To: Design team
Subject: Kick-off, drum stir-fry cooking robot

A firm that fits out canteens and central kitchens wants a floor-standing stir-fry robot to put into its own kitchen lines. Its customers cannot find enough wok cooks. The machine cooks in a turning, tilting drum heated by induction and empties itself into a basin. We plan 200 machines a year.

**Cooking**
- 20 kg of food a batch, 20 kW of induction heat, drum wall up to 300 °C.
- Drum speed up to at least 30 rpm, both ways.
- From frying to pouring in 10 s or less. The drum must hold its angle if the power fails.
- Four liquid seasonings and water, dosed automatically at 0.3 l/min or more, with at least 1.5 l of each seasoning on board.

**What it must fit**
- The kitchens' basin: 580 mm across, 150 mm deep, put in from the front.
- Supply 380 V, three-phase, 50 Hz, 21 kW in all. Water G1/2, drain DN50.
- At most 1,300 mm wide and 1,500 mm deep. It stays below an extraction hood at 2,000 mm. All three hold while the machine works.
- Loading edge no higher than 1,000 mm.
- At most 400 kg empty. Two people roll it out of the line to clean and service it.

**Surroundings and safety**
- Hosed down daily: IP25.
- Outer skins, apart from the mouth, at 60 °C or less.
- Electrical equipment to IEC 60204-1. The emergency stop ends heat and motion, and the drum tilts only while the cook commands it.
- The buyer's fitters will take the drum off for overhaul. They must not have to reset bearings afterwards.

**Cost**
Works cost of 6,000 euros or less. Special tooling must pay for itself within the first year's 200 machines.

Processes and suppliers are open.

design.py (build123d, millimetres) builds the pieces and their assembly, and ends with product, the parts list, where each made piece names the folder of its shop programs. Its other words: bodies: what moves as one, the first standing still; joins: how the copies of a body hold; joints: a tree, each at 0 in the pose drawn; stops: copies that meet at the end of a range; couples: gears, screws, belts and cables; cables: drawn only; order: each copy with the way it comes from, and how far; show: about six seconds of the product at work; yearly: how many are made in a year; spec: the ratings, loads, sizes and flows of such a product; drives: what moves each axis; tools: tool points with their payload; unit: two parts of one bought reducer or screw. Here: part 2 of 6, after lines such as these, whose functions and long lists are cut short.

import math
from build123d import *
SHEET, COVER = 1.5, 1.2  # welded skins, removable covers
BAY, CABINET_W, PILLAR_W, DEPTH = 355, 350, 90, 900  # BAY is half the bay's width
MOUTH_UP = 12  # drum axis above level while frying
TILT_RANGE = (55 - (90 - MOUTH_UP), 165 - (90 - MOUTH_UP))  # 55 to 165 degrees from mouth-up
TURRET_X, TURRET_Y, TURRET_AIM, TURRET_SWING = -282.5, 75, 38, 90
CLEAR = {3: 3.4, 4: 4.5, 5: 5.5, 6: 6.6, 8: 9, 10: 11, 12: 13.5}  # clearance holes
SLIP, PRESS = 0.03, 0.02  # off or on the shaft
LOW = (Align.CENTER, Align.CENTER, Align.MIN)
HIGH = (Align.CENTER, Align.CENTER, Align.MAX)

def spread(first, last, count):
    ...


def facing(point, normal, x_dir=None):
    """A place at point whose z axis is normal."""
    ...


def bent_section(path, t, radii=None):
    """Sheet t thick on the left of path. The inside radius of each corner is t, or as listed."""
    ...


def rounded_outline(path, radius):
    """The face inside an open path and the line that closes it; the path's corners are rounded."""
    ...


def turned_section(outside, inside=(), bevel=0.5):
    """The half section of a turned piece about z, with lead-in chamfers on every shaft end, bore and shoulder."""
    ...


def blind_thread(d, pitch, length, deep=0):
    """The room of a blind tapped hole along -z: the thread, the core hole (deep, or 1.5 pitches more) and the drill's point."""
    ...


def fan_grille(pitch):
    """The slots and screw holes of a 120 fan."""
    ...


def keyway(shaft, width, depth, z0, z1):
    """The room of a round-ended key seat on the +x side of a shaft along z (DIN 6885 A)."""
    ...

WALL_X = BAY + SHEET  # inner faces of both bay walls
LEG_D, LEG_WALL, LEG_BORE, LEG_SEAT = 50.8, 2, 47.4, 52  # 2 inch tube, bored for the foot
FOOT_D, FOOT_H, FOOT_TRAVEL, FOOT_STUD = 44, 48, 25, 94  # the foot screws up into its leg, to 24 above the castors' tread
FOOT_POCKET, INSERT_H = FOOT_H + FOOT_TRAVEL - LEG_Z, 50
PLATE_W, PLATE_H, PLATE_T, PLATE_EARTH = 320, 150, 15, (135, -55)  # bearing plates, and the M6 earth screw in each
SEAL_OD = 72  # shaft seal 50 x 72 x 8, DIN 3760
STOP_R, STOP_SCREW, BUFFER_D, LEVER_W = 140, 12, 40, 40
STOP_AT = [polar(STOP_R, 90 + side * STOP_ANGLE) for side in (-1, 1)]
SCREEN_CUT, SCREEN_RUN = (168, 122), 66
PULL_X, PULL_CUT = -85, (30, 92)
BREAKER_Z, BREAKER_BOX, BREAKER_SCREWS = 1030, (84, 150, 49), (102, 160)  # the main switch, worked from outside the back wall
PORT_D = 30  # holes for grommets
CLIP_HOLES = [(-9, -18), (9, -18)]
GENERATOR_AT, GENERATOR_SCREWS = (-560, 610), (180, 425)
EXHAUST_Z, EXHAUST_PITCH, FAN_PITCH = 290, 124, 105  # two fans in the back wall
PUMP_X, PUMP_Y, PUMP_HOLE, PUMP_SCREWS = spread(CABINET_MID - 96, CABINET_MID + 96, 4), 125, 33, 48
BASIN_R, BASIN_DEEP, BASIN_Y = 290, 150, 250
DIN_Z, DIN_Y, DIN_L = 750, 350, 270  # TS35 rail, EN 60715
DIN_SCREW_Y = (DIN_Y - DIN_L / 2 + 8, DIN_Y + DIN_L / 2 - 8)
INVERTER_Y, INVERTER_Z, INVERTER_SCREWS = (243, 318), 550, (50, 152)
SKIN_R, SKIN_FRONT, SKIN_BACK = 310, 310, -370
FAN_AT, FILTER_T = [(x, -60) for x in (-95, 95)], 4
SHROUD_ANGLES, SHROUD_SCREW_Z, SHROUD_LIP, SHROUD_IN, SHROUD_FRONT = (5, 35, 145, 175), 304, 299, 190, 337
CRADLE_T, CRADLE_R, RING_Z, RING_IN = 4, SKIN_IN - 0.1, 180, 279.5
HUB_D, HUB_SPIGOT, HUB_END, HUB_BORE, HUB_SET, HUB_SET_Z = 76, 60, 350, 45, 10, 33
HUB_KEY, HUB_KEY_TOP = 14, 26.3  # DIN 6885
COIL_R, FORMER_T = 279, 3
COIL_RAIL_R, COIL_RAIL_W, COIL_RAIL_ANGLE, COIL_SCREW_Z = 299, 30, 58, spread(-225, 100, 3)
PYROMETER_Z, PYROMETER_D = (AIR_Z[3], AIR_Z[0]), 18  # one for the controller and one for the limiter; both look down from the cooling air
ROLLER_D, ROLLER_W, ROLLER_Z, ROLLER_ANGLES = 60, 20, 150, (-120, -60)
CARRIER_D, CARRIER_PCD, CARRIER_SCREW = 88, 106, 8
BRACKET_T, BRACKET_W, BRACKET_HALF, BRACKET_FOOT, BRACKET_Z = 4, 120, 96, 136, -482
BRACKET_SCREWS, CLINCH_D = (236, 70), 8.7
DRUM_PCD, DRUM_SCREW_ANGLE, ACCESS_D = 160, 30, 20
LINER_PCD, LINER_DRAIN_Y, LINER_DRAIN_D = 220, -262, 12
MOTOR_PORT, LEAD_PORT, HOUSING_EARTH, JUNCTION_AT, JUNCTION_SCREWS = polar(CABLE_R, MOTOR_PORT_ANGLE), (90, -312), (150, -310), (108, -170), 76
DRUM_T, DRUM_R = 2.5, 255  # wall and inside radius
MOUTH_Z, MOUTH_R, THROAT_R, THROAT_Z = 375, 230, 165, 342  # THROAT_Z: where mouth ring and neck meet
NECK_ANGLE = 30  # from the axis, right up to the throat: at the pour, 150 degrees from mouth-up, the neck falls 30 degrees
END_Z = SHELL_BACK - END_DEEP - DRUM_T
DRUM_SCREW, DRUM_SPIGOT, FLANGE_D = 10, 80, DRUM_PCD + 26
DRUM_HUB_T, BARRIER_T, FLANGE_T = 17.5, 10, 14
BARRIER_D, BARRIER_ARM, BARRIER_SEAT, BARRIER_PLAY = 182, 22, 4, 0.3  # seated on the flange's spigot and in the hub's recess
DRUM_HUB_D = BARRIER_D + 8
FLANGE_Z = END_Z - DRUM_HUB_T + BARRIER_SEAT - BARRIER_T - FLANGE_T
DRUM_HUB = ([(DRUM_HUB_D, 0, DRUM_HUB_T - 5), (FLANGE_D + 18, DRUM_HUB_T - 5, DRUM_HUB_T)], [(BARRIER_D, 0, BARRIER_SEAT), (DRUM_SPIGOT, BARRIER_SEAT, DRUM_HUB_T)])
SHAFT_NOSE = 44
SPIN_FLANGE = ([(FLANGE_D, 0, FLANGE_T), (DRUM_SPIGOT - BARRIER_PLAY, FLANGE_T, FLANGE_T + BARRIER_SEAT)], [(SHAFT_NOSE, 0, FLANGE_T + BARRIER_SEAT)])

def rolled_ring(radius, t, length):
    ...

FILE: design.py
def make_drum_hub():
    with BuildPart() as hub:
        revolve(turned_section(*DRUM_HUB, 1), Axis.Z)
        with PolarLocations(DRUM_PCD / 2, 6):
            Hole(DRUM_SCREW / 2)
    return hub.part


def make_heat_barrier():
    """A star of rigid silicone-bonded mica laminate for 500 C. It also centres the drum, so that hub and flange nowhere touch."""
    with BuildPart() as barrier:
        with BuildSketch():
            Circle(DRUM_SPIGOT / 2 + 6)
            with PolarLocations(BARRIER_D / 2, 6):
                Rectangle(BARRIER_D, BARRIER_ARM)
            Circle((BARRIER_D - BARRIER_PLAY) / 2, mode=Mode.INTERSECT)
            Circle(DRUM_SPIGOT / 2, mode=Mode.SUBTRACT)
            with PolarLocations(DRUM_PCD / 2, 6):
                Circle(CLEAR[DRUM_SCREW] / 2, mode=Mode.SUBTRACT)
        extrude(amount=BARRIER_T)
    return barrier.part


def make_spin_flange():
    with BuildPart() as flange:
        revolve(turned_section(*SPIN_FLANGE, 1), Axis.Z)
        with PolarLocations(DRUM_PCD / 2, 6):
            Hole(CLEAR[DRUM_SCREW] / 2)
    return flange.part


# ---------------------------------------------------------------- spin joint
CONE_Z, TAPER_W, TAPER_OD, TAPER_BORE, TAPER_SPAN = -367, 19, 68, 40, 40  # two 32008, back to back
CUP_Z = (CONE_Z - TAPER_W, CONE_Z - TAPER_W - TAPER_SPAN)
SLEEVE_L, LOCKNUT_T, SEAL_D, SEAL_W = 15, 9, 50, 8
SLEEVE_Z = CUP_Z[1] - TAPER_W - SLEEVE_L
THREAD_Z, SHAFT_END_Z, SPIN_END_D = SLEEVE_Z - 13, -585, 25
SPIN_KEY = (8, 4, -560, -510)  # DIN 6885: width, depth, from, to
SPIN_SHAFT = [(SPIN_END_D - SLIP, SHAFT_END_Z, THREAD_Z), (TAPER_BORE, THREAD_Z, SLEEVE_Z + 1), (37.5, SLEEVE_Z + 1, SLEEVE_Z + 5),
              (TAPER_BORE - 0.02, SLEEVE_Z + 5, CUP_Z[0] - 2), (TAPER_BORE + PRESS, CUP_Z[0] - 2, CONE_Z),  # the rear cone slides
              (SEAL_D, CONE_Z, FLANGE_Z), (SHAFT_NOSE - SLIP, FLANGE_Z, FLANGE_Z + FLANGE_T + BARRIER_SEAT + 4)]
CARRIER_Z = (SLEEVE_Z + 2, SKIN_BACK + CRADLE_T + 12)
CARRIER = ([(CARRIER_D, CARRIER_Z[0], SKIN_BACK + CRADLE_T), (CARRIER_PCD + 20, SKIN_BACK + CRADLE_T, CARRIER_Z[1])],
           [(SEAL_OD, CARRIER_Z[0], CARRIER_Z[0] + SEAL_W + 0.5), (TAPER_OD - PRESS, CARRIER_Z[0] + SEAL_W + 0.5, CUP_Z[1]), (TAPER_OD - 8, CUP_Z[1], CUP_Z[0]),
            (TAPER_OD - PRESS, CUP_Z[0], CARRIER_Z[1] - SEAL_W - 0.5), (SEAL_OD, CARRIER_Z[1] - SEAL_W - 0.5, CARRIER_Z[1])])
SEAL_SLEEVE = ([(SEAL_D, 0, SLEEVE_L)], [(TAPER_BORE + 0.07, 0, SLEEVE_L)])
BEARING_SPACER = ([(48, 0, TAPER_SPAN)], [(TAPER_BORE + 0.2, 0, TAPER_SPAN)])
ROLLER_BEARING, ROLLER_SEAT = (17, 40, 12), (6, 18)  # 6203-2Z/C4, with grease for 200 C
ROLLER = ([(ROLLER_D, 0, ROLLER_W)], [(ROLLER_BEARING[1] - PRESS, 0, ROLLER_SEAT[1]), (ROLLER_BEARING[1] - 5, ROLLER_SEAT[1], ROLLER_W)])
ROLLER_GROOVE = (42.5, ROLLER_SEAT[0] - 1.85, ROLLER_SEAT[0])  # circlip DIN 472: a hot roller lets go of a press fit
PIN_GROOVE, PIN_RELIEF = (16.2, ROLLER_SEAT[0] - 1.1, ROLLER_SEAT[0]), (9.4, RING_Z - ROLLER_Z, RING_Z - ROLLER_Z + 3)  # circlip DIN 471, run-out of the M12
PIN_D = ROLLER_BEARING[0] - 0.01  # g6: the inner ring stands still, and slides on between shoulder and circlip
ROLLER_PIN = [(PIN_D, 0, PIN_GROOVE[1]), PIN_GROOVE, (PIN_D, *ROLLER_SEAT), (23, ROLLER_SEAT[1], PIN_RELIEF[1]), PIN_RELIEF, (12, PIN_RELIEF[2], 50)]


def make_spin_shaft():
    with BuildPart() as shaft:
        revolve(turned_section(SPIN_SHAFT, bevel=1), Axis.Z)
        add(keyway(SPIN_END_D, *SPIN_KEY), mode=Mode.SUBTRACT)
    return shaft.part


def make_bearing_carrier():
    with BuildPart() as carrier:
        revolve(turned_section(*CARRIER, 1), Axis.Z)
        with Locations((0, 0, CARRIER_Z[1])):
            with PolarLocations(CARRIER_PCD / 2, 6):
                Hole(CARRIER_SCREW / 2, depth=12)
    return carrier.part


def make_bearing_spacer():
    with BuildPart() as spacer:
        revolve(turned_section(*BEARING_SPACER), Axis.Z)
    return spacer.part


def make_seal_sleeve():
    with BuildPart() as sleeve:
        revolve(turned_section(*SEAL_SLEEVE, 1), Axis.Z)
    return sleeve.part


def make_roller():
    with BuildPart() as roller:
        revolve(turned_section(*ROLLER), Axis.Z)
        revolve(turned_section([ROLLER_GROOVE], bevel=0), Axis.Z, mode=Mode.SUBTRACT)
    return roller.part


def make_roller_pin():
    with BuildPart() as pin:
        revolve(turned_section(ROLLER_PIN), Axis.Z)
    return pin.part


# Worm reducers: centre distance, half size, width, hollow shaft's length and bore, key, pilot, bolt circle, screw, axis to input flange.
WORM_040 = dict(centres=40, half=50, width=71, shaft=71, bore=19, key=6, pilot=0, pcd=75, screw=0, flange=70)
WORM_063 = dict(centres=63, half=72, width=103, shaft=112, bore=25, key=8, pilot=80, pcd=95, screw=8, flange=95)
WORM_090 = dict(centres=90, half=103, width=130, shaft=140, bore=38, key=10, pilot=110, pcd=130, screw=10, flange=130)


def make_spin_bracket():
    foot, web = SKIN_BACK, BRACKET_Z + BRACKET_T
    inner = BRACKET_HALF - BRACKET_T
    path = [(BRACKET_FOOT, foot), (inner, foot), (inner, web), (-inner, web), (-inner, foot), (-BRACKET_FOOT, foot)]
    with BuildPart() as bracket:
        extrude(Plane.XZ * bent_section(path, BRACKET_T, [1.5 * BRACKET_T] * 4), amount=BRACKET_W / 2, both=True)
        with Locations((0, 0, web)):
            Hole(WORM_063["pilot"] / 2 + 0.1, depth=BRACKET_T)
            with PolarLocations(WORM_063["pcd"] / 2, 4, 45):
                Hole(CLEAR[WORM_063["screw"]] / 2, depth=BRACKET_T)
        with Locations((0, 0, foot)):
            with GridLocations(*BRACKET_SCREWS, 2, 2):
                Hole(CLEAR[6] / 2 + 0.5, depth=BRACKET_T)
    return bracket.part


# ---------------------------------------------------------------- tilt joint
# Each trunnion's z runs outward from its inner end.
TRUNNION_X, TRUNNION_D, DRIVE_D, SHOULDER_Z = 300, 50, WORM_090["bore"], 128
DRIVE_L, DRIVE_BORE, IDLE_BORE = 333, 20, 36  # 4 is left under the drive key: 150 MPa of shear at the peak, against 400 for 420 tempered to 30 HRC
TRUNNION_ROOT = [(HUB_BORE - SLIP, 0, HUB_END - TRUNNION_X), (TRUNNION_D - 0.02, HUB_END - TRUNNION_X, SHOULDER_Z)]
DRIVE_TRUNNION = (TRUNNION_ROOT + [(DRIVE_D - SLIP, SHOULDER_Z, DRIVE_L)], [(DRIVE_BORE, 0, DRIVE_L)])
DISC_SPIGOT, DISC_T, TIE_HOLES = 20, 3, [(-36, -17), (-36, 17)]  # the cables are tied to a disc on the idle trunnion, and hang from it in a loop
FLARE, DISC_SEAT = 2, 40  # a PTFE tube lines each trunnion; its flange and a band clamp or the cable disc keep it in
SEAT_Z = SHOULDER_Z - DISC_SPIGOT - FLARE
IDLE_TRUNNION = (TRUNNION_ROOT, [(IDLE_BORE, 0, SEAT_Z), (DISC_SEAT, SEAT_Z, SHOULDER_Z)])
CABLE_DISC = ([(DISC_SEAT + 0.1, -DISC_SPIGOT, 0), (96, 0, DISC_T)], [(IDLE_BORE - 4, -DISC_SPIGOT, DISC_T)])
UNIT_RECESS, UNIT_RECESS_DEEP = 120, 5.5  # in the back of the flange unit; a ring centres it on the seal's bore
CENTRING_RING = ([(SEAL_OD - SLIP, SEAL_W - PLATE_T, 0), (UNIT_RECESS - SLIP, 0, UNIT_RECESS_DEEP - 0.1)], [(66, SEAL_W - PLATE_T, UNIT_RECESS_DEEP - 0.1)])
ROOT_KEY, DRIVE_KEY, DRIVE_KEY_TOP = (HUB_KEY, 5.5, 3, 53), (10, 5, SHOULDER_Z + 2, SHOULDER_Z + 142), 22.3
LEVER_T, LEVER_L, LEVER_Z, LEVER_HUB_L, LEVER_SEAT = 8, 170, 24, 45, 56  # the hub is as long as the drive's torque asks of its key
LEVER_HUB = ([(LEVER_SEAT + 10, 0, LEVER_Z), (LEVER_SEAT, LEVER_Z, LEVER_HUB_L)], [(DRIVE_D, 0, LEVER_HUB_L)])
LEVER_ANGLE = 90 - MOUTH_UP + sum(TILT_RANGE) / 2  # from the key, so that the lever stands upright in mid-range
REDUCER_X = -(TRUNNION_X + SHOULDER_Z + LEVER_HUB_L + WORM_090["shaft"] / 2)
TORQUE_T = 6
TORQUE_X = REDUCER_X + WORM_090["width"] / 2  # the torque plate's outer face
TORQUE_Z = -WALL_X - PLATE_T - TORQUE_X - TORQUE_T  # over the bearing plate
BUSH_D, BUSH_L, BUSH_PROUD = 25, 28, 2  # the reducer rides on its shaft; its torque plate floats on two rubber bushes, and holds each by its middle
STOP_POST_L, BUFFER_L = TORQUE_Z + (TORQUE_T - BUSH_L) / 2, 24
STOP_FOOT, STOP_RELIEF, STOP_RELIEF_DEEP = 44, 36, 1
STOP_BORE, STOP_BEVEL = 13, 0.3
STOP_POST = ([(STOP_FOOT, 0, TORQUE_Z - BUFFER_L), (26, TORQUE_Z - BUFFER_L, STOP_POST_L)],
             [(STOP_RELIEF, 0, STOP_RELIEF_DEEP), (STOP_BORE, STOP_RELIEF_DEEP, STOP_POST_L)])
LIMIT_L, LIMIT_GAP = 48, 2  # a limit switch's length, and its gap to the lever
LIMIT_AHEAD = -TORQUE_X - (TRUNNION_X + SHOULDER_Z + LEVER_Z + LEVER_T) - LIMIT_GAP
LIMIT_AT = [polar(157, 90 + side * ((TILT_RANGE[1] - TILT_RANGE[0]) / 2 + 7)) for side in (-1, 1)]
READER_T, READER_R, READER_SCREWS = 6, 57.9, 28


def make_drive_trunnion():
    with BuildPart() as trunnion:
        revolve(turned_section(*DRIVE_TRUNNION, 1), Axis.Z)
        with PolarLocations(0, 2):
            add(keyway(HUB_BORE, *ROOT_KEY), mode=Mode.SUBTRACT)
        add(keyway(DRIVE_D, *DRIVE_KEY), mode=Mode.SUBTRACT)
    return trunnion.part


def make_idle_trunnion():
    with BuildPart() as trunnion:
        revolve(turned_section(*IDLE_TRUNNION, 1), Axis.Z)
    return trunnion.part


def make_cable_disc():
    with BuildPart() as disc:
        revolve(turned_section(*CABLE_DISC, 0.8), Axis.Z)
        with Locations(*TIE_HOLES):
            Hole(2.5)
    return disc.part


def make_centring_ring():
    with BuildPart() as ring:
        revolve(turned_section(*CENTRING_RING), Axis.Z)
    return ring.part


def make_lever_hub():
    with BuildPart() as hub:
        revolve(turned_section(*LEVER_HUB, 1), Axis.Z)
        Box(DRIVE_KEY_TOP, DRIVE_KEY[0], 3 * LEVER_HUB_L, align=(Align.MIN, Align.CENTER, Align.CENTER), mode=Mode.SUBTRACT)
    return hub.part


def make_stop_lever():
    with BuildPart() as lever:
        with BuildSketch():
            Circle(LEVER_SEAT / 2 + 14)
            RectangleRounded(LEVER_L, LEVER_W, 5, align=(Align.MIN, Align.CENTER))
            Circle(LEVER_SEAT / 2 + 0.15, mode=Mode.SUBTRACT)
        extrude(amount=LEVER_T)
    return lever.part


def make_stop_post():
    with BuildPart() as post:
        revolve(turned_section(*STOP_POST, STOP_BEVEL), Axis.Z)
    return post.part


def make_torque_plate():
    with BuildPart() as plate:
        with BuildSketch():
            Polygon((-85, -85), (85, -85), (165, 10), (165, 95), (-165, 95), (-165, 10), align=None)
            fillet(vertices(), 15)
            Circle(WORM_090["pilot"] / 2 + 0.1, mode=Mode.SUBTRACT)
            with PolarLocations(WORM_090["pcd"] / 2, 4, 45):
                Circle(10.2 / 2, mode=Mode.SUBTRACT)
            with Locations(*STOP_AT):
                Circle(BUSH_D / 2, mode=Mode.SUBTRACT)
            with Locations(*LIMIT_AT):
                Circle(6, mode=Mode.SUBTRACT)  # M12 x 1
        extrude(amount=TORQUE_T)
    return plate.part


READER_BOLTS = [polar(WORM_090["pcd"] / 2, a) for a in (-45, 45)]


def make_reader_plate():
    with BuildPart() as plate:
        with BuildSketch():
            with Locations((52, 0)):
                RectangleRounded(42, 122, 8)
            Circle(43, mode=Mode.SUBTRACT)
            with Locations(*READER_BOLTS):
                Circle(CLEAR[WORM_090["screw"]] / 2, mode=Mode.SUBTRACT)
            with Locations((READER_R, 0)):
                with GridLocations(0, READER_SCREWS, 1, 2):
                    Circle(1.5, mode=Mode.SUBTRACT)  # M3
        extrude(amount=READER_T)
    return plate.part


# ---------------------------------------------------------------- seasoning turret
# The turret's pieces have their origin on its axis, at the top of its box; the turning ones aim along +x.
TURRET_Z, TURRET_BOX_H = 1067, 185
TURRET = Pos(TURRET_X, TURRET_Y, TURRET_Z)
NOZZLES = TURRET * Rot(0, 0, TURRET_AIM)
BOX_X, BOX_Y = BAY + TURRET_X, TURRET_Y  # half sizes of the box
DECK_T, DECK_THREAD = 8, 8
DECK_SCREWS_AT = [facing((BOX_X, 0, -DECK_T / 2), (1, 0, 0)), *[facing((x, BOX_Y, -DECK_T / 2), (0, 1, 0)) for x in (-55, 20)]]
CAP_R, CAP_Z, CAP_TOP, CAP_SCREW_ANGLES = 67, 2, 165, (90, 180, 270)
TABLE_R, TABLE_Z, TABLE_T, CAP_THREAD = CAP_R - SHEET - 0.1, 7, 6, 8
BLOCK_R, BLOCK_W, BLOCK_H, BLOCK_SCREW_R, BLOCK_THREAD = (26, 84), 26, 48, (40, 58), 8
NOZZLE_ROWS, NOZZLE_Y, NOZZLE_L = [(8, 33), (23, 45), (38, 57)], 6.5, 28  # height and feed radius of each row
NOZZLE = ([(6, -8, -2), (4.5, -2, 0), (8, 0, NOZZLE_L)], [(3, -8, NOZZLE_L)])
# At 400 ml/min a sauce of 0.5 Pa s takes 0.4 bar of suction and 1.8 bar of delivery, and leaves its nozzle at 0.9 m/s.
HOSE_BORE, HOSE_D, BARB_THREAD, BARB_DEEP, FEED_PAST = 6, 8, 8, 6.5, 3
# drive
SPINDLE_BEARING, SPINDLE_BEARING_Z = (30, 42, 7), (-41, -15)  # 6806
SPINDLE_PCD, SPINDLE_FLANGE, SPINDLE_FLAT, SPINDLE_BORE, SPINDLE_SHOULDER = 41, 50, 0.8, 25, 33
GEAR_MODULE, WHEEL_TEETH, PINION_TEETH, GEAR_W, GEAR_Z, BACKLASH = 1.5, 40, 24, 8, -59, 0.1
SPINDLE = ([(SPINDLE_BEARING[0] - SLIP, GEAR_Z - 1, SPINDLE_BEARING_Z[0]), (SPINDLE_BEARING[0] + PRESS / 2, SPINDLE_BEARING_Z[0], -DECK_T), (SPINDLE_SHOULDER, -DECK_T, 1), (SPINDLE_FLANGE, 1, TABLE_Z), (30, TABLE_Z, TABLE_Z + 4)],
           [(SPINDLE_BORE, GEAR_Z - 1, TABLE_Z + 4)])
CUP_D, CUP_PCD = 50, 68

SPINDLE_CUP = ([(CUP_D, SPINDLE_BEARING_Z[0], -DECK_T - 6), (CUP_PCD + 12, -DECK_T - 6, -DECK_T), (CUP_D - 0.05, -DECK_T, -1)],
               [(SPINDLE_BEARING[1] - PRESS, SPINDLE_BEARING_Z[0], SPINDLE_BEARING_Z[0] + 7), (39, SPINDLE_BEARING_Z[0] + 7, SPINDLE_BEARING_Z[1]), (SPINDLE_BEARING[1] - PRESS, SPINDLE_BEARING_Z[1], -1)])
CUP_SCREW_ANGLES, STANDOFF_AT = (80, 200, 320), [polar(58, a) for a in (20, 140, 260)]
DECK_HOLES = STANDOFF_AT + [polar(CUP_PCD / 2, a) for a in CUP_SCREW_ANGLES]
PINION_ANGLE = -45
PINION_AT = polar(GEAR_MODULE * (WHEEL_TEETH + PINION_TEETH) / 2, PINION_ANGLE)
MOTOR_PLATE_T, MOTOR_PLATE_Z = 3, -DECK_T - 60
TURRET_MOTOR_AT = Pos(*PINION_AT, MOTOR_PLATE_Z - MOTOR_PLATE_T) * Rot(0, 0, -90)
TURRET_MOTOR_HOLES = [(TURRET_MOTOR_AT * Pos(x, y)).position for x in (-35, 13) for y in (-15, 15)]
FLAG_R, FLAG_ANGLE = 24, 225
END_SWITCH_AT = [polar(FLAG_R, FLAG_ANGLE), polar(FLAG_R, FLAG_ANGLE - TURRET_SWING)]
WHEEL_SET_Z, PINION_SET_Z = 12.5, -3.5
WHEEL_BLANK = ([(GEAR_MODULE * (WHEEL_TEETH + 2), 0, GEAR_W), (42, GEAR_W, 17), (SPINDLE_SHOULDER, 17, SPINDLE_BEARING_Z[0] - GEAR_Z)], [(SPINDLE_BEARING[0], 0, SPINDLE_BEARING_Z[0] - GEAR_Z)])
PINION_BLANK = ([(20, -7, 0), (GEAR_MODULE * (PINION_TEETH + 2), 0, GEAR_W)], [(8.03, -7, GEAR_W)])


def make_turret_box():
    path = [(-BOX_X, -BOX_Y), (BOX_X, -BOX_Y), (BOX_X, BOX_Y), (-BOX_X, BOX_Y)]
    with BuildPart() as box:
        extrude(bent_section(path, SHEET), amount=TURRET_BOX_H, dir=(0, 0, -1))
        with Locations(*DECK_SCREWS_AT):
            Hole(CLEAR[4] / 2, depth=SHEET)
    return box.part


def box_inside():
    x, y = BOX_X - SHEET, BOX_Y - SHEET
    return rounded_outline([(-BOX_X, -y), (x, -y), (x, y), (-BOX_X, y)], SHEET)


def make_turret_floor():
    with BuildPart() as floor:
        with BuildSketch():
            add(box_inside())
            Circle(3, mode=Mode.SUBTRACT)  # weep hole
        extrude(amount=SHEET)
    return floor.part


def deck_outline():
    with BuildSketch() as outline:
        add(box_inside())
        with Locations((0.5 - BOX_X, 0)):
            Rectangle(1, 2 * BOX_Y, align=(Align.MAX, Align.CENTER), mode=Mode.SUBTRACT)
    return outline.sketch


def make_turret_deck():
    with BuildPart() as deck:
        with BuildSketch():
            add(deck_outline())
            Circle(CUP_D / 2, mode=Mode.SUBTRACT)
            with Locations(*DECK_HOLES):
                Circle(2, mode=Mode.SUBTRACT)  # M4
        extrude(amount=-DECK_T)
        with Locations(*[place * Pos(0, 0, -SHEET) for place in DECK_SCREWS_AT]):
            add(blind_thread(4, 0.7, DECK_THREAD), mode=Mode.SUBTRACT)
    return deck.part


def make_spindle_cup():
    with BuildPart() as cup:
        revolve(turned_section(*SPINDLE_CUP), Axis.Z)
        with Locations(*[(*polar(CUP_PCD / 2, a), -DECK_T) for a in CUP_SCREW_ANGLES]):
            Hole(CLEAR[4] / 2, depth=6)
    return cup.part


def make_spindle():
    with BuildPart() as spindle:
        revolve(turned_section(*SPINDLE), Axis.Z)
        with Locations((0, 0, TABLE_Z)):
            with PolarLocations(SPINDLE_PCD / 2, 3, 60):
                Hole(2, depth=TABLE_Z - 1)  # M4
        with Locations((SPINDLE_BEARING[0] / 2 - SPINDLE_FLAT, 0, GEAR_Z + WHEEL_SET_Z)):
            Box(2, SPINDLE_FLANGE, 8, align=(Align.MIN, Align.CENTER, Align.CENTER), mode=Mode.SUBTRACT)
    return spindle.part


def gear_outline(teeth, first):
    """Involute teeth, 20 degrees, 2.25 modules deep; the first tooth stands at the angle first."""
    pitch = GEAR_MODULE * teeth / 2
    base, root, tip = pitch * math.cos(math.radians(20)), pitch - 1.25 * GEAR_MODULE, pitch + GEAR_MODULE

    def half(r):
        involute = [math.tan(a) - a for a in (math.radians(20), math.acos(min(base / r, 1)))]
        return math.degrees((math.pi * GEAR_MODULE / 2 - BACKLASH) / (2 * pitch) + involute[0] - involute[1])

    with BuildSketch() as outline:
        with BuildLine():
            for k in range(teeth):
                a, after = first + 360 * k / teeth, first + 360 * (k + 1) / teeth
                rising, falling = ([polar(r, a + side * half(r)) for r in (root, pitch - 0.2, tip)] for side in (-1, 1))
                ThreePointArc(*rising)
                RadiusArc(rising[-1], falling[-1], -tip)
                ThreePointArc(*falling[::-1])
                RadiusArc(falling[0], polar(root, after - half(root)), -root)
        make_face()
    return outline.sketch


def spur_gear(blank, teeth, set_z, set_d):
    with BuildPart() as gear:
        revolve(turned_section(*blank, 0.3), Axis.Z)
        with BuildSketch():
            Circle(GEAR_MODULE * teeth)
            add(gear_outline(teeth, 0), mode=Mode.SUBTRACT)
        extrude(amount=GEAR_W, mode=Mode.SUBTRACT)
        with Locations(facing((0, 0, set_z), (1, 0, 0))):
            Cylinder(set_d / 2, GEAR_MODULE * teeth, align=LOW, mode=Mode.SUBTRACT)
    return gear.part


def make_turret_wheel():
    with BuildPart() as wheel:
        add(spur_gear(WHEEL_BLANK, WHEEL_TEETH, WHEEL_SET_Z, 5))
        with Locations(polar(FLAG_R, FLAG_ANGLE - TURRET_AIM)):
            Hole(2, depth=GEAR_W)  # M4, for the screw that the end switches see
    return wheel.part


def make_turret_pinion():
    return spur_gear(PINION_BLANK, PINION_TEETH, PINION_SET_Z, 4)


def make_turret_motor_plate():
    with BuildPart() as plate:
        with BuildSketch():
            RectangleRounded(126, 130, 10)
            Circle(SPINDLE_BORE / 2 + 1, mode=Mode.SUBTRACT)
            with Locations(PINION_AT):
                Circle(6.6, mode=Mode.SUBTRACT)
            with Locations(*STANDOFF_AT, *[(p.X, p.Y) for p in TURRET_MOTOR_HOLES]):
                Circle(CLEAR[4] / 2, mode=Mode.SUBTRACT)
            with Locations(*END_SWITCH_AT):
                Circle(4, mode=Mode.SUBTRACT)  # M8 x 1
        extrude(amount=-MOTOR_PLATE_T)
    return plate.part


def make_turntable():
    with BuildPart() as table:
        with BuildSketch():
            Circle(TABLE_R)
            Circle(SPINDLE[0][-1][0] / 2 + 0.1, mode=Mode.SUBTRACT)
            with PolarLocations(SPINDLE_PCD / 2, 3, 60):
                Circle(CLEAR[4] / 2, mode=Mode.SUBTRACT)
            with Locations(*[(r, 0) for r in BLOCK_SCREW_R]):
                Circle(CLEAR[4] / 2, mode=Mode.SUBTRACT)
        extrude(amount=TABLE_T)
        with Locations(*[facing((*polar(TABLE_R, a), TABLE_T / 2), polar(1, a)) for a in CAP_SCREW_ANGLES]):
            add(blind_thread(3, 0.5, CAP_THREAD), mode=Mode.SUBTRACT)
    return table.part


CAP_SCREWS_AT = [facing((*polar(CAP_R, a), TABLE_Z + TABLE_T / 2), polar(1, a)) for a in CAP_SCREW_ANGLES]
CAP_SLOT = (BLOCK_W + 1.5, TABLE_Z + TABLE_T + BLOCK_H + 0.5)


def make_turret_cap():
    with BuildPart() as cap:
        with Locations((0, 0, CAP_Z)):
            add(rolled_ring(CAP_R - SHEET, SHEET, CAP_TOP - CAP_Z))
        Box(2 * CAP_R, *CAP_SLOT, align=(Align.MIN, Align.CENTER, Align.MIN), mode=Mode.SUBTRACT)
        with Locations(*CAP_SCREWS_AT):
            Hole(CLEAR[3] / 2, depth=2 * SHEET)
    return cap.part


def make_turret_lid():
    with BuildPart() as lid:
        Cylinder(TABLE_R, SHEET, align=HIGH)
    return lid.part


def make_nozzle_block():
    with BuildPart() as block:
        with Locations((BLOCK_R[0], 0)):
            Box(BLOCK_R[1] - BLOCK_R[0], BLOCK_W, BLOCK_H, align=(Align.MIN, Align.CENTER, Align.MIN))
        for z, r in NOZZLE_ROWS:
            for y in (-NOZZLE_Y, NOZZLE_Y):
                with Locations(facing((BLOCK_R[1], y, z), (1, 0, 0))):
                    add(blind_thread(6, 1, 10, BLOCK_R[1] - r), mode=Mode.SUBTRACT)
                with Locations((r, y, BLOCK_H)):
                    add(blind_thread(BARB_THREAD, 1, BARB_DEEP, BLOCK_H - z + FEED_PAST), mode=Mode.SUBTRACT)
        with Locations(*[facing((r, 0, 0), (0, 0, -1)) for r in BLOCK_SCREW_R]):
            add(blind_thread(4, 0.7, BLOCK_THREAD), mode=Mode.SUBTRACT)
    return block.part


def make_nozzle():
    with BuildPart() as nozzle:
        revolve(turned_section(*NOZZLE, 0.3), Axis.Z)
    return nozzle.part


# ---------------------------------------------------------------- standard parts
def hexagon(across_flats):
    with BuildSketch() as outline:
        RegularPolygon(across_flats / 2, 6, major_radius=False)
    return outline.sketch


def make_cap_screw(d=6, length=12):  # ISO 4762
    head, key = {3: (5.5, 2.5), 4: (7, 3), 6: (10, 5), 8: (13, 6), 10: (16, 8), 12: (18, 10), 14: (21, 12)}[d]
    with BuildPart() as screw:
        Cylinder(head / 2, d, align=LOW)
        Cylinder(d / 2, length, align=HIGH)
        chamfer(screw.edges().group_by(Axis.Z)[0] + screw.edges().group_by(Axis.Z)[-1], d / 12)
        extrude(Plane.XY.offset(d) * hexagon(key), amount=-0.55 * d, mode=Mode.SUBTRACT)
    return screw.part


def make_button_screw(d=4, length=8):  # ISO 7380
    head, high, key = {3: (5.7, 1.65, 2), 4: (7.6, 2.2, 2.5), 8: (14, 4.4, 5), 10: (17.5, 5.5, 6)}[d]
    with BuildPart() as screw:
        Cylinder(head / 2, high, align=LOW)
        fillet(screw.edges().group_by(Axis.Z)[-1], 0.85 * high)
        Cylinder(d / 2, length, align=HIGH)
        extrude(Plane.XY.offset(high) * hexagon(key), amount=-0.6 * high, mode=Mode.SUBTRACT)
    return screw.part


def make_countersunk_screw(d=4, length=25):  # ISO 10642; the head's top lies on z = 0
    with BuildPart() as screw:
        Cone(d / 2, 1.12 * d, 0.62 * d, align=HIGH)
        Cylinder(d / 2, length, align=HIGH)
        extrude(hexagon(0.625 * d), amount=-0.4 * d, mode=Mode.SUBTRACT)
    return screw.part


def make_tapping_screw(d=4.2, length=9.5):  # pan head, cross recess
    with BuildPart() as screw:
        Cylinder(0.95 * d, 0.75 * d, align=LOW)
        fillet(screw.edges().group_by(Axis.Z)[-1], 0.4 * d)
        Cylinder(d / 2, length - 0.8 * d, align=HIGH)
        with Locations((0, 0, -length)):
            Cone(0.1 * d, d / 2, 0.8 * d, align=LOW)
        with Locations((0, 0, 0.75 * d)):
            with PolarLocations(0, 2, 0, 180):
                Box(d, 0.2 * d, 0.4 * d, align=HIGH, mode=Mode.SUBTRACT)
    return screw.part


def make_set_screw(d=4, length=6):  # ISO 4026
    with BuildPart() as screw:
        Cylinder(d / 2, length, align=HIGH)
        chamfer(screw.edges().group_by(Axis.Z)[0], d / 8)
        extrude(hexagon(d / 2), amount=-0.4 * length, mode=Mode.SUBTRACT)
    return screw.part


def make_nut(d=12, across_flats=18, high=10.8):
    with BuildPart() as nut:
        extrude(hexagon(across_flats), amount=high)
        Hole(d / 2)
    return nut.part


def make_ring(bore=13, outside=24, high=2.5, edge=0):  # washers, bearing rings and sleeves
    with BuildPart() as ring:
        revolve(turned_section([(outside, 0, high)], [(bore, 0, high)], edge), Axis.Z)
    return ring.part


def make_key(width=8, high=7, length=50):  # DIN 6885 A: it stands on x = 0 and runs along z
    with BuildPart() as key:
        with BuildSketch(Plane.YZ):
            SlotOverall(length, width, rotation=90)
        extrude(amount=high)
    return key.part


def make_clinch_nut():
    with BuildPart() as nut:
        revolve(turned_section([(CLINCH_D, -0.9, 0), (11, 0, 4)], [(6, -0.9, 4)], 0), Axis.Z)
    return nut.part


def make_lock_nut():  # KM8, M40 x 1.5
    with BuildPart() as nut:
        add(make_ring(TAPER_BORE, 58, LOCKNUT_T, 0.8))
        with PolarLocations(29, 4):
            Box(5, 6, 3 * LOCKNUT_T, mode=Mode.SUBTRACT)
    return nut.part


def make_circlip():  # DIN 471, 17 x 1
    with BuildPart() as clip:
        add(make_ring(PIN_GROOVE[0], 21.5, 1))
        Box(12, 2, 4, align=(Align.MIN, Align.CENTER, Align.CENTER), mode=Mode.SUBTRACT)
    return clip.part


def make_bore_circlip():  # DIN 472, 40 x 1.75
    with BuildPart() as clip:
        add(make_ring(35, ROLLER_GROOVE[0], 1.75))
        Box(24, 7, 4, align=(Align.MIN, Align.CENTER, Align.CENTER), mode=Mode.SUBTRACT)
    return clip.part


def make_grommet(panel=SHEET, hole=PORT_D, lip=3):
    with BuildPart() as grommet:
        revolve(turned_section([(hole + lip, -1, 0), (hole, 0, panel), (hole + lip, panel, panel + 1)], [(hole - 6, -1, panel + 1)], 0), Axis.Z)
    return grommet.part


def make_access_plug():
    with BuildPart() as plug:
        revolve(turned_section([(ACCESS_D + 4, -2, 0), (ACCESS_D, 0, CRADLE_T), (ACCESS_D + 2, CRADLE_T, CRADLE_T + 1)], bevel=0), Axis.Z)
    return plug.part


def make_flared_tube(bore, d, length):
    with BuildPart() as tube:
        revolve(turned_section([(d + 3.5, -FLARE, 0), (d, 0, length)], [(bore, -FLARE, length)]), Axis.Z)
    return tube.part


def make_torque_bush():  # rubber bonded between two steel sleeves; the inner one is the longer
    with BuildPart() as bush:
        revolve(turned_section([(18, 0, BUSH_PROUD), (BUSH_D + PRESS, BUSH_PROUD, BUSH_L - BUSH_PROUD), (18, BUSH_L - BUSH_PROUD, BUSH_L)], [(STOP_SCREW + 0.2, 0, BUSH_L)], 0.3), Axis.Z)
    return bush.part


def make_mouth_seal():
    """An edge profile on one half of the shroud, drawn in its frame. The lip presses on the drum's neck, and a jet presses it tighter."""
    grip, root, back = SHROUD_IN + 6, SHROUD_IN - 2, 8
    neck = THROAT_R + DRUM_T * math.cos(math.radians(NECK_ANGLE)) + (THROAT_Z - SHROUD_FRONT + back) * math.tan(math.radians(NECK_ANGLE))
    with BuildPart() as seal:
        with BuildSketch(Plane.XZ):
            Polygon((grip, 0), (SHROUD_IN, 0), (SHROUD_IN, SHEET), (grip, SHEET), (grip, SHEET + 1.2), (root + 1, SHEET + 1.2), (root - 1, back),
                    (neck - 0.3, back), (neck - 0.3, back - 1), (root - 2, back - 1.5), (root, 0.5), (root + 3, -1.2), (grip, -1.2), align=None)
        revolve(axis=Axis.Z, revolution_arc=180)
    return seal.part


def make_fan_filter():
    with BuildPart() as mesh:
        with BuildSketch():
            RectangleRounded(FAN_S, FAN_S, 6)
            add(fan_grille(FAN_PITCH), rotation=90, mode=Mode.SUBTRACT)
        extrude(amount=FILTER_T)
    return mesh.part


def make_v_ring():  # VA 50, fitted 7 high; its lip presses on the deck
    with BuildPart() as seal:
        with BuildSketch(Plane.XZ):
            r = SPINDLE_FLANGE / 2
            Polygon((r, 2), (r + 4, -0.2), (r + 5, -0.2), (r + 2, 2.3), (r + 5, 2.6), (r + 4, TABLE_Z), (r, TABLE_Z), align=None)
        revolve(axis=Axis.Z)
    return seal.part


def make_hexagon_standoff():  # M4 x 60, male and female; it hangs from z = 0
    with BuildPart() as standoff:
        extrude(hexagon(7), amount=MOTOR_PLATE_Z + DECK_T)
        Cylinder(2, 6, align=LOW)
        with Locations((0, 0, MOTOR_PLATE_Z + DECK_T)):
            Cylinder(2, 10, align=LOW, mode=Mode.SUBTRACT)
    return standoff.part


def make_sensor(d=12, ahead=10, behind=35):  # threaded barrel; its lock nut bears on z = 0 and it looks along -z
    with BuildPart() as sensor:
        Cylinder(d / 2, ahead, align=HIGH)
        Cylinder(d / 2, behind, align=LOW)
        extrude(hexagon(d + 5), amount=4)
    return sensor.part


def make_foot_insert():
    with BuildPart() as insert:
        revolve(turned_section([(LEG_D, -3, 0), (LEG_BORE + 0.06, 0, INSERT_H)], [(FOOT_D + 0.4, -3, FOOT_POCKET), (16, FOOT_POCKET, INSERT_H)]), Axis.Z)
    return insert.part


def make_foot():
    with BuildPart() as foot:
        Cylinder(FOOT_D / 2, FOOT_H, align=LOW)
        fillet(foot.edges().group_by(Axis.Z)[0], 8)
        Cylinder(8, FOOT_STUD, align=LOW)
    return foot.part


# ---------------------------------------------------------------- gearmotors
# IEC motors, flange B14: flange, spigot, shaft diameter and length, diameter over fins, length, height and size of the terminal box.
IEC_71 = dict(flange=105, spigot=70, shaft=14, out=30, body=138, length=213, top=112, box=94, brake=50)
IEC_80 = dict(flange=120, spigot=80, shaft=19, out=40, body=156, length=237, top=124, box=98, brake=0)
WORM_STUB = WORM_040["bore"]


def worm_sizes(size):
    """Radii of wheel, worm, the worm's journals and the hollow shaft."""
    return 0.76 * size["centres"], 0.24 * size["centres"] - 0.15, 0.17 * size["centres"], 0.8 * size["bore"]


def make_worm_case(size=WORM_063, motor=IEC_80):  # output along z, worm along x below it, input flange at +x
    wheel, worm, journal, hollow = worm_sizes(size)
    half, width, centres = size["half"], size["width"], size["centres"]
    along_worm = facing((0, -centres, 0), (1, 0, 0))
    with BuildPart() as case:
        with BuildSketch():
            with Locations((0, half)):
                RectangleRounded(2 * half, 1.5 * half + centres, half / 6, align=(Align.CENTER, Align.MAX))
        extrude(amount=width / 2, both=True)
        with GridLocations(2 * half, 0, 2, 1):  # relief between the feet
            Box(half / 4, 1.1 * half, 2 * width, mode=Mode.SUBTRACT)
        if size["pilot"]:
            Cylinder(size["pilot"] / 2, width / 2 + 3, align=LOW)
            with Locations((0, 0, width / 2 - size["screw"]), (0, 0, size["screw"] - width / 2)):
                with PolarLocations(size["pcd"] / 2, 4, 45):
                    Cylinder(size["screw"] / 2, 2 * size["screw"], mode=Mode.SUBTRACT)
        with Locations(along_worm):
            Cylinder(0.42 * half, size["flange"], align=LOW)
            with Locations((0, 0, size["flange"])):
                Cylinder(motor["flange"] / 2 if motor else 45, 8, align=HIGH)
                if motor:
                    Cylinder(motor["spigot"] / 2, 3.5, align=HIGH, mode=Mode.SUBTRACT)
                    Cylinder(motor["shaft"] / 2 + 4.5, motor["out"] + 7, align=HIGH, mode=Mode.SUBTRACT)
            Cylinder(worm + 2, half, mode=Mode.SUBTRACT)
            with Locations((0, 0, 4 - half)):
                Cylinder(journal + 0.05, 3 * half, align=LOW, mode=Mode.SUBTRACT)
        Cylinder(wheel + 3, 0.55 * width, mode=Mode.SUBTRACT)
        Cylinder(hollow + 0.05, 2 * width, mode=Mode.SUBTRACT)
    return case.part


def make_worm_wheel(size=WORM_063):  # with its hollow shaft; the teeth are not drawn
    wheel, _, _, hollow = worm_sizes(size)
    with BuildPart() as gear:
        add(make_ring(size["bore"], 2 * hollow, size["shaft"], 0.5).moved(Pos(0, 0, -size["shaft"] / 2)))
        with BuildSketch():
            Circle(wheel)
            Circle(hollow - 1, mode=Mode.SUBTRACT)
        extrude(amount=0.14 * size["width"], both=True)
        Cylinder(hollow + 4, 0.55 * size["width"] - 0.2)
        Cylinder(size["bore"] / 2, size["shaft"], mode=Mode.SUBTRACT)
        Box(size["bore"] / 2 + 3.3, size["key"], 2 * size["shaft"], align=(Align.MIN, Align.CENTER, Align.CENTER), mode=Mode.SUBTRACT)
    return gear.part


def make_worm(size=WORM_063, motor=IEC_80):  # along z, from the case's middle
    _, worm, journal, _ = worm_sizes(size)
    half, flange = size["half"], size["flange"]
    with BuildPart() as shaft:
        Cylinder(worm, half - 0.2)
        with Locations((0, 0, 4.2 - half)):
            Cylinder(journal, half + flange - 8.2, align=LOW)
        if motor:
            with Locations((0, 0, flange - 4)):
                Cylinder(motor["shaft"] / 2 + 4, motor["out"] + 2, align=HIGH)
                Cylinder(motor["shaft"] / 2, motor["out"] - 3, align=HIGH, mode=Mode.SUBTRACT)
        else:
            Cylinder(WORM_STUB / 2, flange + WORM_040["width"], align=LOW)
    return shaft.part


def make_motor_stator(motor=IEC_80):  # flange on z = 0, terminal box at +y
    d = motor["body"]
    front, back = -0.25 * d, 0.4 * d - motor["length"]
    with BuildPart() as stator:
        with BuildSketch(Plane.XY.offset(front)):
            Circle(0.44 * d)
            with PolarLocations(0.45 * d, 24):
                Rectangle(0.1 * d - 0.2, 3)
        extrude(amount=back - front)
        Cylinder(motor["flange"] / 2, -front, align=HIGH)
        Cylinder(motor["spigot"] / 2, 3, align=LOW)
        with Locations((0, motor["top"], front - 8)):
            Box(motor["box"], motor["top"] - 0.3 * d, motor["box"], align=(Align.CENTER, Align.MAX, Align.MAX))
        with Locations((0, 0, front - 5)):
            Cylinder(0.25 * d + 0.5, front - back - 15, align=HIGH, mode=Mode.SUBTRACT)
        Cylinder(motor["shaft"] / 2 + 0.05, 3 * motor["length"], mode=Mode.SUBTRACT)
    return stator.part


def make_motor_rotor(motor=IEC_80):
    d, end = motor["body"], -motor["length"] - motor["brake"]
    front, back = -0.25 * d, 0.4 * d - motor["length"]
    with BuildPart() as rotor:
        with Locations((0, 0, motor["out"])):
            Cylinder(motor["shaft"] / 2, motor["out"] - end - 14, align=HIGH)
        with Locations((0, 0, front - 5.1)):
            Cylinder(0.25 * d, front - back - 15.2, align=HIGH)
        with Locations((0, 0, end + 25)):  # fan
            Cylinder(0.1 * d, 22)
            with PolarLocations(0.22 * d, 7):
                Box(0.28 * d, 3, 22)
        if motor["brake"]:
            with Locations((0, 0, back - 9)):  # friction disc
                Cylinder(30, 5.8)
    return rotor.part


def make_motor_cowl(motor=IEC_80):
    d, end = motor["body"], -motor["length"] - motor["brake"]
    with BuildPart() as cowl:
        with Locations((0, 0, end)):
            Cylinder(d / 2, 0.4 * d + motor["brake"], align=LOW)
        fillet(cowl.edges().group_by(Axis.Z)[0], 7)
        with Locations((0, 0, end + 2)):
            Cylinder(0.47 * d, 2 * d, align=LOW, mode=Mode.SUBTRACT)
        with BuildSketch(Plane.XY.offset(end)):
            with GridLocations(0, 12, 1, 7):
                SlotOverall(0.55 * d, 7)
        extrude(amount=2, mode=Mode.SUBTRACT)
    return cowl.part


def make_motor_brake(motor=IEC_71):  # spring-applied, 4 N m, on the rear shield
    with BuildPart() as brake:
        with Locations((0, 0, 0.4 * motor["body"] - motor["length"])):
            Cylinder(43.5, 42, align=HIGH)
            with Locations((0, 0, -9)):
                Cylinder(31, 6, mode=Mode.SUBTRACT)
            Cylinder(motor["shaft"] / 2 + 1, 42, align=HIGH, mode=Mode.SUBTRACT)
    return brake.part


# ---------------------------------------------------------------- induction coil
COIL_MID, COIL_LONG, COIL_WIDE, COIL_CORNER, COIL_LIMB, LITZ = -62, 350, 360, 150, 135, 10  # narrower than the opening in the skin
COIL_BACK, FERRITE_T, YOKE_L, YOKE_ANGLE, BAR_L = COIL_R + FORMER_T + LITZ, 6, 200, 43, 80
FERRITE_AT = [facing((*polar(COIL_BACK, a), COIL_MID + side * (YOKE_L + BAR_L) / 2), polar(1, a), (0, 0, 1)) for a in spread(-118, -62, 6) for side in (-1, 1)]
COIL_SCREWS_AT = [facing((*polar(COIL_R, a), z), polar(-1, a)) for a in (-90 - COIL_RAIL_ANGLE, -90 + COIL_RAIL_ANGLE) for z in COIL_SCREW_Z]
PYROMETERS_AT = [facing((0, COIL_RAIL_R + CRADLE_T, z), (0, 1, 0)) for z in PYROMETER_Z]
COIL_FUSE_Z = COIL_MID - 140
# A lagged cup of mica laminate shuts the drum off from coil, cables, cooling air and skin: about 70 C outside it, and 45 C on the skin.
LINER_T, LAGGING_T, LINER_FRONT = 2, 10, 316
LINER_R, LINER_FOOT = COIL_R - LAGGING_T, SKIN_BACK + CRADLE_T  # its outside, and the ring on which it stands
LINER_END = LINER_FOOT + LAGGING_T
# Its collar reaches over the drum's hub, and keeps the hot air from spin flange, bearing carrier and spin sensor
LINER_COLLAR_GAP, LINER_COLLAR_LAP = 2, 6
LINER_COLLAR_Z = END_Z - DRUM_HUB_T + LINER_COLLAR_LAP


def saddle(radius, t, half_angle, length):
    with BuildPart() as shell:
        with BuildSketch(Plane.XZ.rotated((0, 0, -90 - half_angle))):
            with Locations((radius, COIL_MID)):
                Rectangle(t, length, align=(Align.MIN, Align.CENTER))
        revolve(axis=Axis.Z, revolution_arc=2 * half_angle)
    return shell.part


def make_coil_former():
    with BuildPart() as former:
        add(saddle(COIL_R, FORMER_T, COIL_RAIL_ANGLE + 4, COIL_LONG + 14))
        with Locations(*COIL_SCREWS_AT):
            CounterSinkHole(CLEAR[4] / 2, 4.48, 2 * FORMER_T, 90)
    return former.part


def make_coil_winding():
    with BuildPart() as winding:
        add(saddle(COIL_R + FORMER_T, LITZ, COIL_RAIL_ANGLE, COIL_LONG + 30))
        with BuildSketch(Plane.XZ):
            with Locations((0, COIL_MID)):
                RectangleRounded(COIL_WIDE, COIL_LONG, COIL_CORNER)
                RectangleRounded(COIL_WIDE - 2 * COIL_LIMB, COIL_LONG - 2 * COIL_LIMB, COIL_CORNER - COIL_LIMB, mode=Mode.SUBTRACT)
        extrude(amount=SKIN_R, mode=Mode.INTERSECT)
        with BuildSketch(Plane.XZ) as gaps:  # between the turns
            with Locations((0, COIL_MID)):
                for inset in spread(0, COIL_LIMB, 7)[1:-1]:
                    RectangleRounded(COIL_WIDE - 2 * inset + 3, COIL_LONG - 2 * inset + 3, COIL_CORNER + 1.5 - inset)
                    RectangleRounded(COIL_WIDE - 2 * inset - 3, COIL_LONG - 2 * inset - 3, COIL_CORNER - 1.5 - inset, mode=Mode.SUBTRACT)
        grooves = extrude(gaps.sketch, amount=SKIN_R, mode=Mode.PRIVATE)
        add(grooves - Solid.make_cylinder(COIL_R + FORMER_T + 6, 2 * COIL_LONG, Plane.XY.offset(-COIL_LONG)), mode=Mode.SUBTRACT)
    return winding.part


def liner_cup(*corners, window):
    """A cup round the drum, with the pyrometers' sight holes and a window for each roller."""
    with BuildPart() as cup:
        with BuildSketch(Plane.XZ):
            Polygon(*corners, align=None)
        revolve(axis=Axis.Z)
        with Locations(*PYROMETERS_AT):
            Hole(8, depth=50)
        with Locations(*[facing((*polar(LINER_R, a), ROLLER_Z - 2), polar(1, a), (0, 0, 1)) for a in ROLLER_ANGLES]):
            Box(ROLLER_W + 30, window, 3 * LAGGING_T, mode=Mode.SUBTRACT)
    return cup.part


def make_drum_liner():
    bore, ring, inside = DRUM_HUB_D / 2 + LINER_COLLAR_GAP, LINER_PCD / 2 + 6, LINER_R - LINER_T
    with BuildPart() as liner:
        add(liner_cup((bore, LINER_FOOT), (ring, LINER_FOOT), (ring, LINER_END), (LINER_R, LINER_END), (LINER_R, LINER_FRONT), (inside, LINER_FRONT),
                      (inside, LINER_END + LINER_T), (bore + LINER_T, LINER_END + LINER_T), (bore + LINER_T, LINER_COLLAR_Z), (bore, LINER_COLLAR_Z), window=ROLLER_D - 10))
        with Locations((0, LINER_DRAIN_Y, LINER_END + LINER_T)):  # drains through the rear plate
            Cylinder(LINER_DRAIN_D / 2, 30, align=HIGH)
            Cylinder(LINER_DRAIN_D / 2 - LINER_T, 30, align=HIGH, mode=Mode.SUBTRACT)
        with Locations((0, 0, LINER_END + LINER_T)):
            with PolarLocations(LINER_PCD / 2, 4, 45):
                Hole(CLEAR[4] / 2, depth=LAGGING_T + LINER_T)
    return liner.part


def make_coil_blanket():
    bore, back = LINER_PCD / 2 + 22, LINER_FOOT + 1.5
    return liner_cup((bore, back), (COIL_R, back), (COIL_R, LINER_FRONT), (LINER_R, LINER_FRONT), (LINER_R, LINER_END), (bore, LINER_END), window=ROLLER_D + 2)


def make_coil_yoke():
    """Ferrite tiles across the back of the winding. Their edges turn in round its side limbs, and keep the field out of skin and box."""
    with BuildPart() as yoke:
        add(saddle(COIL_BACK - LITZ, LITZ + FERRITE_T, YOKE_ANGLE, YOKE_L))
        add(saddle(COIL_R, COIL_BACK - COIL_R, YOKE_ANGLE - 2, YOKE_L), mode=Mode.SUBTRACT)
    return yoke.part


def make_coil_fuse():
    with BuildPart() as fuse:
        Box(10, 24, 6, align=LOW)
    return fuse.part


def make_ferrite():
    with BuildPart() as bar:
        Box(BAR_L, 25, FERRITE_T, align=LOW)
    return bar.part


# ---------------------------------------------------------------- electrical units
def make_din_rail():
    with BuildPart() as rail:
        with BuildSketch(Plane.YZ):
            half = [(17.5, 7.5), (12.5, 7.5), (12.5, 1), (0, 1), (0, 0), (13.5, 0), (13.5, 6.5), (17.5, 6.5)]
            Polygon(*half, align=None)
            mirror(about=Plane.YZ)
        extrude(amount=DIN_L / 2, both=True)
        with Locations(*[(y - DIN_Y, 0) for y in DIN_SCREW_Y]):
            Hole(CLEAR[5] / 2)
    return rail.part


def make_rail_device(width=72, high=90, deep=72, poles=4):  # clips on the TS35 rail; terminals above and below
    with BuildPart() as device:
        with Locations((0, 0, 4)):
            Box(width, high, 0.7 * deep - 4, align=LOW)
            Box(width, 45, deep - 4, align=LOW)
        with Locations((0, 0, 7.5)):
            Box(width, 35.1, 1.1, align=HIGH, mode=Mode.SUBTRACT)
            Box(width, 34, 4, align=HIGH, mode=Mode.SUBTRACT)
        with Locations((0, 0, 0.7 * deep)):
            with GridLocations(width / poles, high - 14, poles, 2):
                Hole(min(3.5, 0.3 * width / poles), depth=6)
    return device.part


def make_breaker():  # its shoulders lie on z = 0
    with BuildPart() as breaker:
        with Locations((0, 0, -49)):
            add(make_rail_device(deep=70))
        with Locations((0, 6, 21)):
            Box(64, 8, 9, align=LOW)  # handle
    return breaker.part


def make_breaker_box():  # its flange lies on the wall at z = 0
    wide, high, deep = BREAKER_BOX
    with BuildPart() as box:
        Box(*BREAKER_BOX, align=HIGH)
        Box(wide - 8, high - 8, deep - 4, align=HIGH, mode=Mode.SUBTRACT)
        with BuildSketch():
            RectangleRounded(BREAKER_SCREWS[0] + 16, BREAKER_SCREWS[1] + 16, 8)
            Rectangle(72, 45, mode=Mode.SUBTRACT)
            with GridLocations(*BREAKER_SCREWS, 2, 2):
                Circle(CLEAR[4] / 2, mode=Mode.SUBTRACT)
        extrude(amount=3)
        with Locations(facing((0, 0, -deep / 2), (0, 1, 0))):
            Cylinder(14, 2 * high, mode=Mode.SUBTRACT)  # cable entries
    return box.part


def make_breaker_lid():
    with BuildPart() as lid:
        with Locations((0, 0, 3)):
            Box(88, 64, 32, align=LOW)
            fillet(edges().filter_by(Axis.Z), 5)
            Box(83, 59, 30, align=LOW, mode=Mode.SUBTRACT)
    return lid.part

def make_inverter():
    with BuildPart() as inverter:
        Box(70, INVERTER_SCREWS[1] + 12, 3, align=LOW)
        Box(70, 138, 130, align=LOW)
        with Locations((0, 0, 8)):  # heat sink
            with GridLocations(9, 0, 7, 1):
                Box(5, 138, 35, align=LOW, mode=Mode.SUBTRACT)
        with Locations((0, 30, 130)):
            Box(50, 50, 2, align=HIGH, mode=Mode.SUBTRACT)  # keypad
        with Locations(*[(side * INVERTER_SCREWS[0] / 2, -side * INVERTER_SCREWS[1] / 2) for side in (-1, 1)]):
            Hole(CLEAR[5] / 2)
    return inverter.part


GENERATOR_SIZE = (220, 400, 240)


def make_generator():  # fans at both y ends, terminals on top
    with BuildPart() as generator:
        Box(GENERATOR_SIZE[0], GENERATOR_SCREWS[1] + 20, 2, align=LOW)
        Box(*GENERATOR_SIZE, align=LOW)
        with Locations(*[facing((0, side * GENERATOR_SIZE[1] / 2, 125), (0, side, 0)) for side in (-1, 1)]):
            with GridLocations(105, 105, 2, 2):
                Hole(46, depth=12)
        with Locations((0, -110, GENERATOR_SIZE[2])):
            Box(160, 130, 12, align=LOW)
        with GridLocations(*GENERATOR_SCREWS, 2, 2):
            Hole(CLEAR[5] / 2)
    return generator.part


def make_junction_box():
    with BuildPart() as box:
        Box(JUNCTION_SCREWS + 12, 20, 4, align=LOW)
        Box(60, 50, 35, align=LOW)
        with GridLocations(JUNCTION_SCREWS, 0, 2, 1):
            Hole(CLEAR[4] / 2)
    return box.part


def make_panel_case(front=(180, 134), proud=6, cut=SCREEN_CUT, deep=32, window=(154, 88)):  # touch screen, temperature display
    with BuildPart() as case:
        with BuildSketch():
            RectangleRounded(*front, 3)
        extrude(amount=proud)
        Box(cut[0] - 0.4, cut[1] - 0.4, deep, align=HIGH)
        with Locations((0, front[1] / 25, proud)):
            Box(*window, 1.5, align=HIGH, mode=Mode.SUBTRACT)
    return case.part


def make_panel_window(front=(180, 134), proud=6, window=(154, 88)):
    with BuildPart() as glass:
        with Locations((0, front[1] / 25, proud - 1.5)):
            Box(*window, 1.2, align=LOW)
    return glass.part


def make_panel_clamp(cut=SCREEN_CUT):
    with BuildPart() as clamp:
        with Locations((0, 0, -SHEET)):
            Box(cut[0] + 8, cut[1] + 8, 10, align=HIGH)
            Box(cut[0] - 0.4, cut[1] - 0.4, 10, align=HIGH, mode=Mode.SUBTRACT)
    return clamp.part


def make_knob_body():
    with BuildPart() as body:
        revolve(turned_section([(22, -30, 0), (27, 0, 4), (6, 4, 22)]), Axis.Z)
    return body.part


def make_knob():
    with BuildPart() as knob:
        with Locations((0, 0, 5)):
            Cylinder(10, 28, align=LOW)
            fillet(edges().group_by(Axis.Z)[-1], 2)
            Cylinder(3, 17, align=LOW, mode=Mode.SUBTRACT)
    return knob.part


# ---------------------------------------------------------------- liquids and fittings
PIPE_D = 20.96  # G1/2
TANK_SIZE, TANK_Y = (58, 165, 240), 105
GUN_OFF, GUN_HOSE = 26, 11  # the gun's axis over the pillar's slope, and its hose


def make_pump_head():  # it hangs under z = 0; inlet downward, outlet toward -y
    with BuildPart() as head:
        Box(PUMP_SCREWS + 10, 40, 3, align=HIGH)
        Cylinder(20, 27, align=HIGH)
        Cylinder(HOSE_BORE / 2 + 0.5, 37, align=HIGH)
        with Locations(facing((0, 0, -20), (0, -1, 0))):
            Cylinder(HOSE_BORE / 2 + 0.5, 32, align=LOW)
        with GridLocations(PUMP_SCREWS, 0, 2, 1):
            Hole(2, depth=3)
    return head.part


def make_pump_motor():
    with BuildPart() as motor:
        Cylinder(PUMP_HOLE / 2 - 0.5, 65, align=LOW)
    return motor.part


def make_canister():
    with BuildPart() as canister:
        Box(*TANK_SIZE, align=LOW)
        fillet(edges(), 10)
        with Locations((0, PUMP_Y - TANK_Y, TANK_SIZE[2] - 2)):
            Cylinder(18, 20, align=LOW)
        with Locations((0, 0, 1.5)):
            room = Box(*[size - 3 for size in TANK_SIZE], align=LOW, mode=Mode.PRIVATE)
        add(room.fillet(8.5, room.edges()), mode=Mode.SUBTRACT)
        with Locations((0, PUMP_Y - TANK_Y, 8)):  # dip tube through the cap
            Cylinder(HOSE_BORE / 2 + 0.75, TANK_SIZE[2] + 22, align=LOW)
            Cylinder(HOSE_BORE / 2, TANK_SIZE[2] + 22, align=LOW, mode=Mode.SUBTRACT)
        with Locations((10, PUMP_Y - TANK_Y, TANK_SIZE[2] + 18)):  # vent
            Hole(0.5, depth=25)
    return canister.part


def make_hose_barb(hose=HOSE_BORE, key=4):  # M8 x 1, tightened by a hexagon key through its bore; the barb is 1 more than the hose's bore
    with BuildPart() as barb:
        Cylinder(5, 3, align=LOW)
        Cylinder(BARB_THREAD / 2, 5, align=HIGH)
        Cylinder(hose / 2 + 0.5, 15, align=LOW)
        with Locations((0, 0, 15)):
            Hole(hose / 2 - 0.5, depth=12)
        extrude(hexagon(key), amount=5, both=True, mode=Mode.SUBTRACT)
    return barb.part


VALVE_OUTLETS = [(-12, 40, 6), (0, 65, 8), (12, 40, 6)]  # x, depth and tube of the push-in outlets: cooking water, spray gun, wash water


def make_water_valve():  # its G1/2 inlet passes through the wall at z = 0; the outlets point to -y
    with BuildPart() as valve:
        Cylinder(PIPE_D / 2, 20, align=LOW)
        with Locations((0, 0, -SHEET)):
            Cylinder(PIPE_D / 2, SHEET, align=LOW)
            Box(44, 36, 80, align=HIGH)
        with Locations(*[facing((x, 18, -50), (0, 1, 0)) for x in (-12, 12)]):
            Cylinder(11, 35, align=LOW)  # coils
        for x, deep, tube in VALVE_OUTLETS:
            with Locations(facing((x, -18, -deep), (0, -1, 0))):
                Cylinder(tube / 2 + 3, 16, align=LOW)
                Cylinder(tube / 2, 16, align=LOW, mode=Mode.SUBTRACT)
    return valve.part


def make_gun_outlet():  # push-in for the 8 mm tube behind the wall
    with BuildPart() as outlet:
        revolve(turned_section([(14, -26, -12), (PIPE_D, -12, 0), (14, 0, 22)]), Axis.Z)
        extrude(hexagon(24), amount=7)
        Hole(3)
        with Locations((0, 0, -10)):
            Hole(4, depth=16)
    return outlet.part


def make_gun_clip():  # drawn on the slope: y up it, z out of it
    with BuildPart() as clip:
        with Locations((0, -7, 0)):
            Box(30, 36, 1, align=LOW)
        Box(6, 10, GUN_OFF - 8, align=LOW)
        with Locations(facing((0, 0, GUN_OFF), (0, 1, 0))):
            Cylinder(8.8, 10)
            Cylinder(8, 10, mode=Mode.SUBTRACT)
        with Locations((0, 0, GUN_OFF + 3.5)):
            Box(30, 10, 10, align=LOW, mode=Mode.SUBTRACT)
        with Locations(*[(*p, 1) for p in CLIP_HOLES]):
            Hole(CLEAR[4] / 2, depth=1)
    return clip.part


def make_gun_body():  # along z, the neck at z = 0; it sprays toward -y
    with BuildPart() as body:
        revolve(turned_section([(15, -128, -108), (26, -108, -98), (16, -98, 5.5), (22, 5.5, 22)], bevel=2), Axis.Z)
        with Locations(facing((0, 0, 14), (0, -1, 0))):
            Cylinder(6, 18, align=LOW)
    return body.part


def make_gun_grip():
    with BuildPart() as grip:
        with BuildSketch(Plane.XZ):
            with BuildLine():
                ThreePointArc((12, -98), (16, -60), (11, -8))
                Polyline((11, -8), (8, -8), (8, -98), (12, -98))
            make_face()
        revolve(axis=Axis.Z)
    return grip.part


def make_gun_lever():  # at +y
    with BuildPart() as lever:
        with BuildSketch(Plane.YZ):
            Polygon((11, 18), (11, 8), (16, 6), (24, -22), (44, -62), (52, -58), (32, -16), (20, 16), align=None)
            fillet(vertices().filter_by(lambda v: v.X > 18), 3)
        extrude(amount=10, both=True)
    return lever.part


def make_door_pull():
    with BuildPart() as pull:
        with BuildSketch():
            RectangleRounded(PULL_CUT[0] + 10, PULL_CUT[1] + 12, 3)
        extrude(amount=-1.5)
        Box(*PULL_CUT, 14, align=LOW)
        with BuildSketch(Plane.XZ):  # barbs behind the door's sheet
            with Locations((0, COVER)):
                Trapezoid(PULL_CUT[0] + 1, 4, 83, align=(Align.CENTER, Align.MIN))
        extrude(amount=15, both=True)
        with Locations((0, 0, -1.5)):
            Box(PULL_CUT[0] - 3, PULL_CUT[1] - 3, 14, align=LOW, mode=Mode.SUBTRACT)
    return pull.part


def make_basin():
    path = [(0, 0), (BASIN_R - 64, 0), (BASIN_R - 27, BASIN_DEEP - 8), (BASIN_R - 4, BASIN_DEEP - 4)]
    with BuildPart() as basin:
        revolve(Plane.XZ * bent_section(path, 0.8, [65, 6]), Axis.Z)
        with Locations((0, 0, BASIN_DEEP - 4)):
            Torus(BASIN_R - 4, 4)  # rolled rim
    return basin.part


DRAIN_BEND, DRAIN_DROP = 60, 100
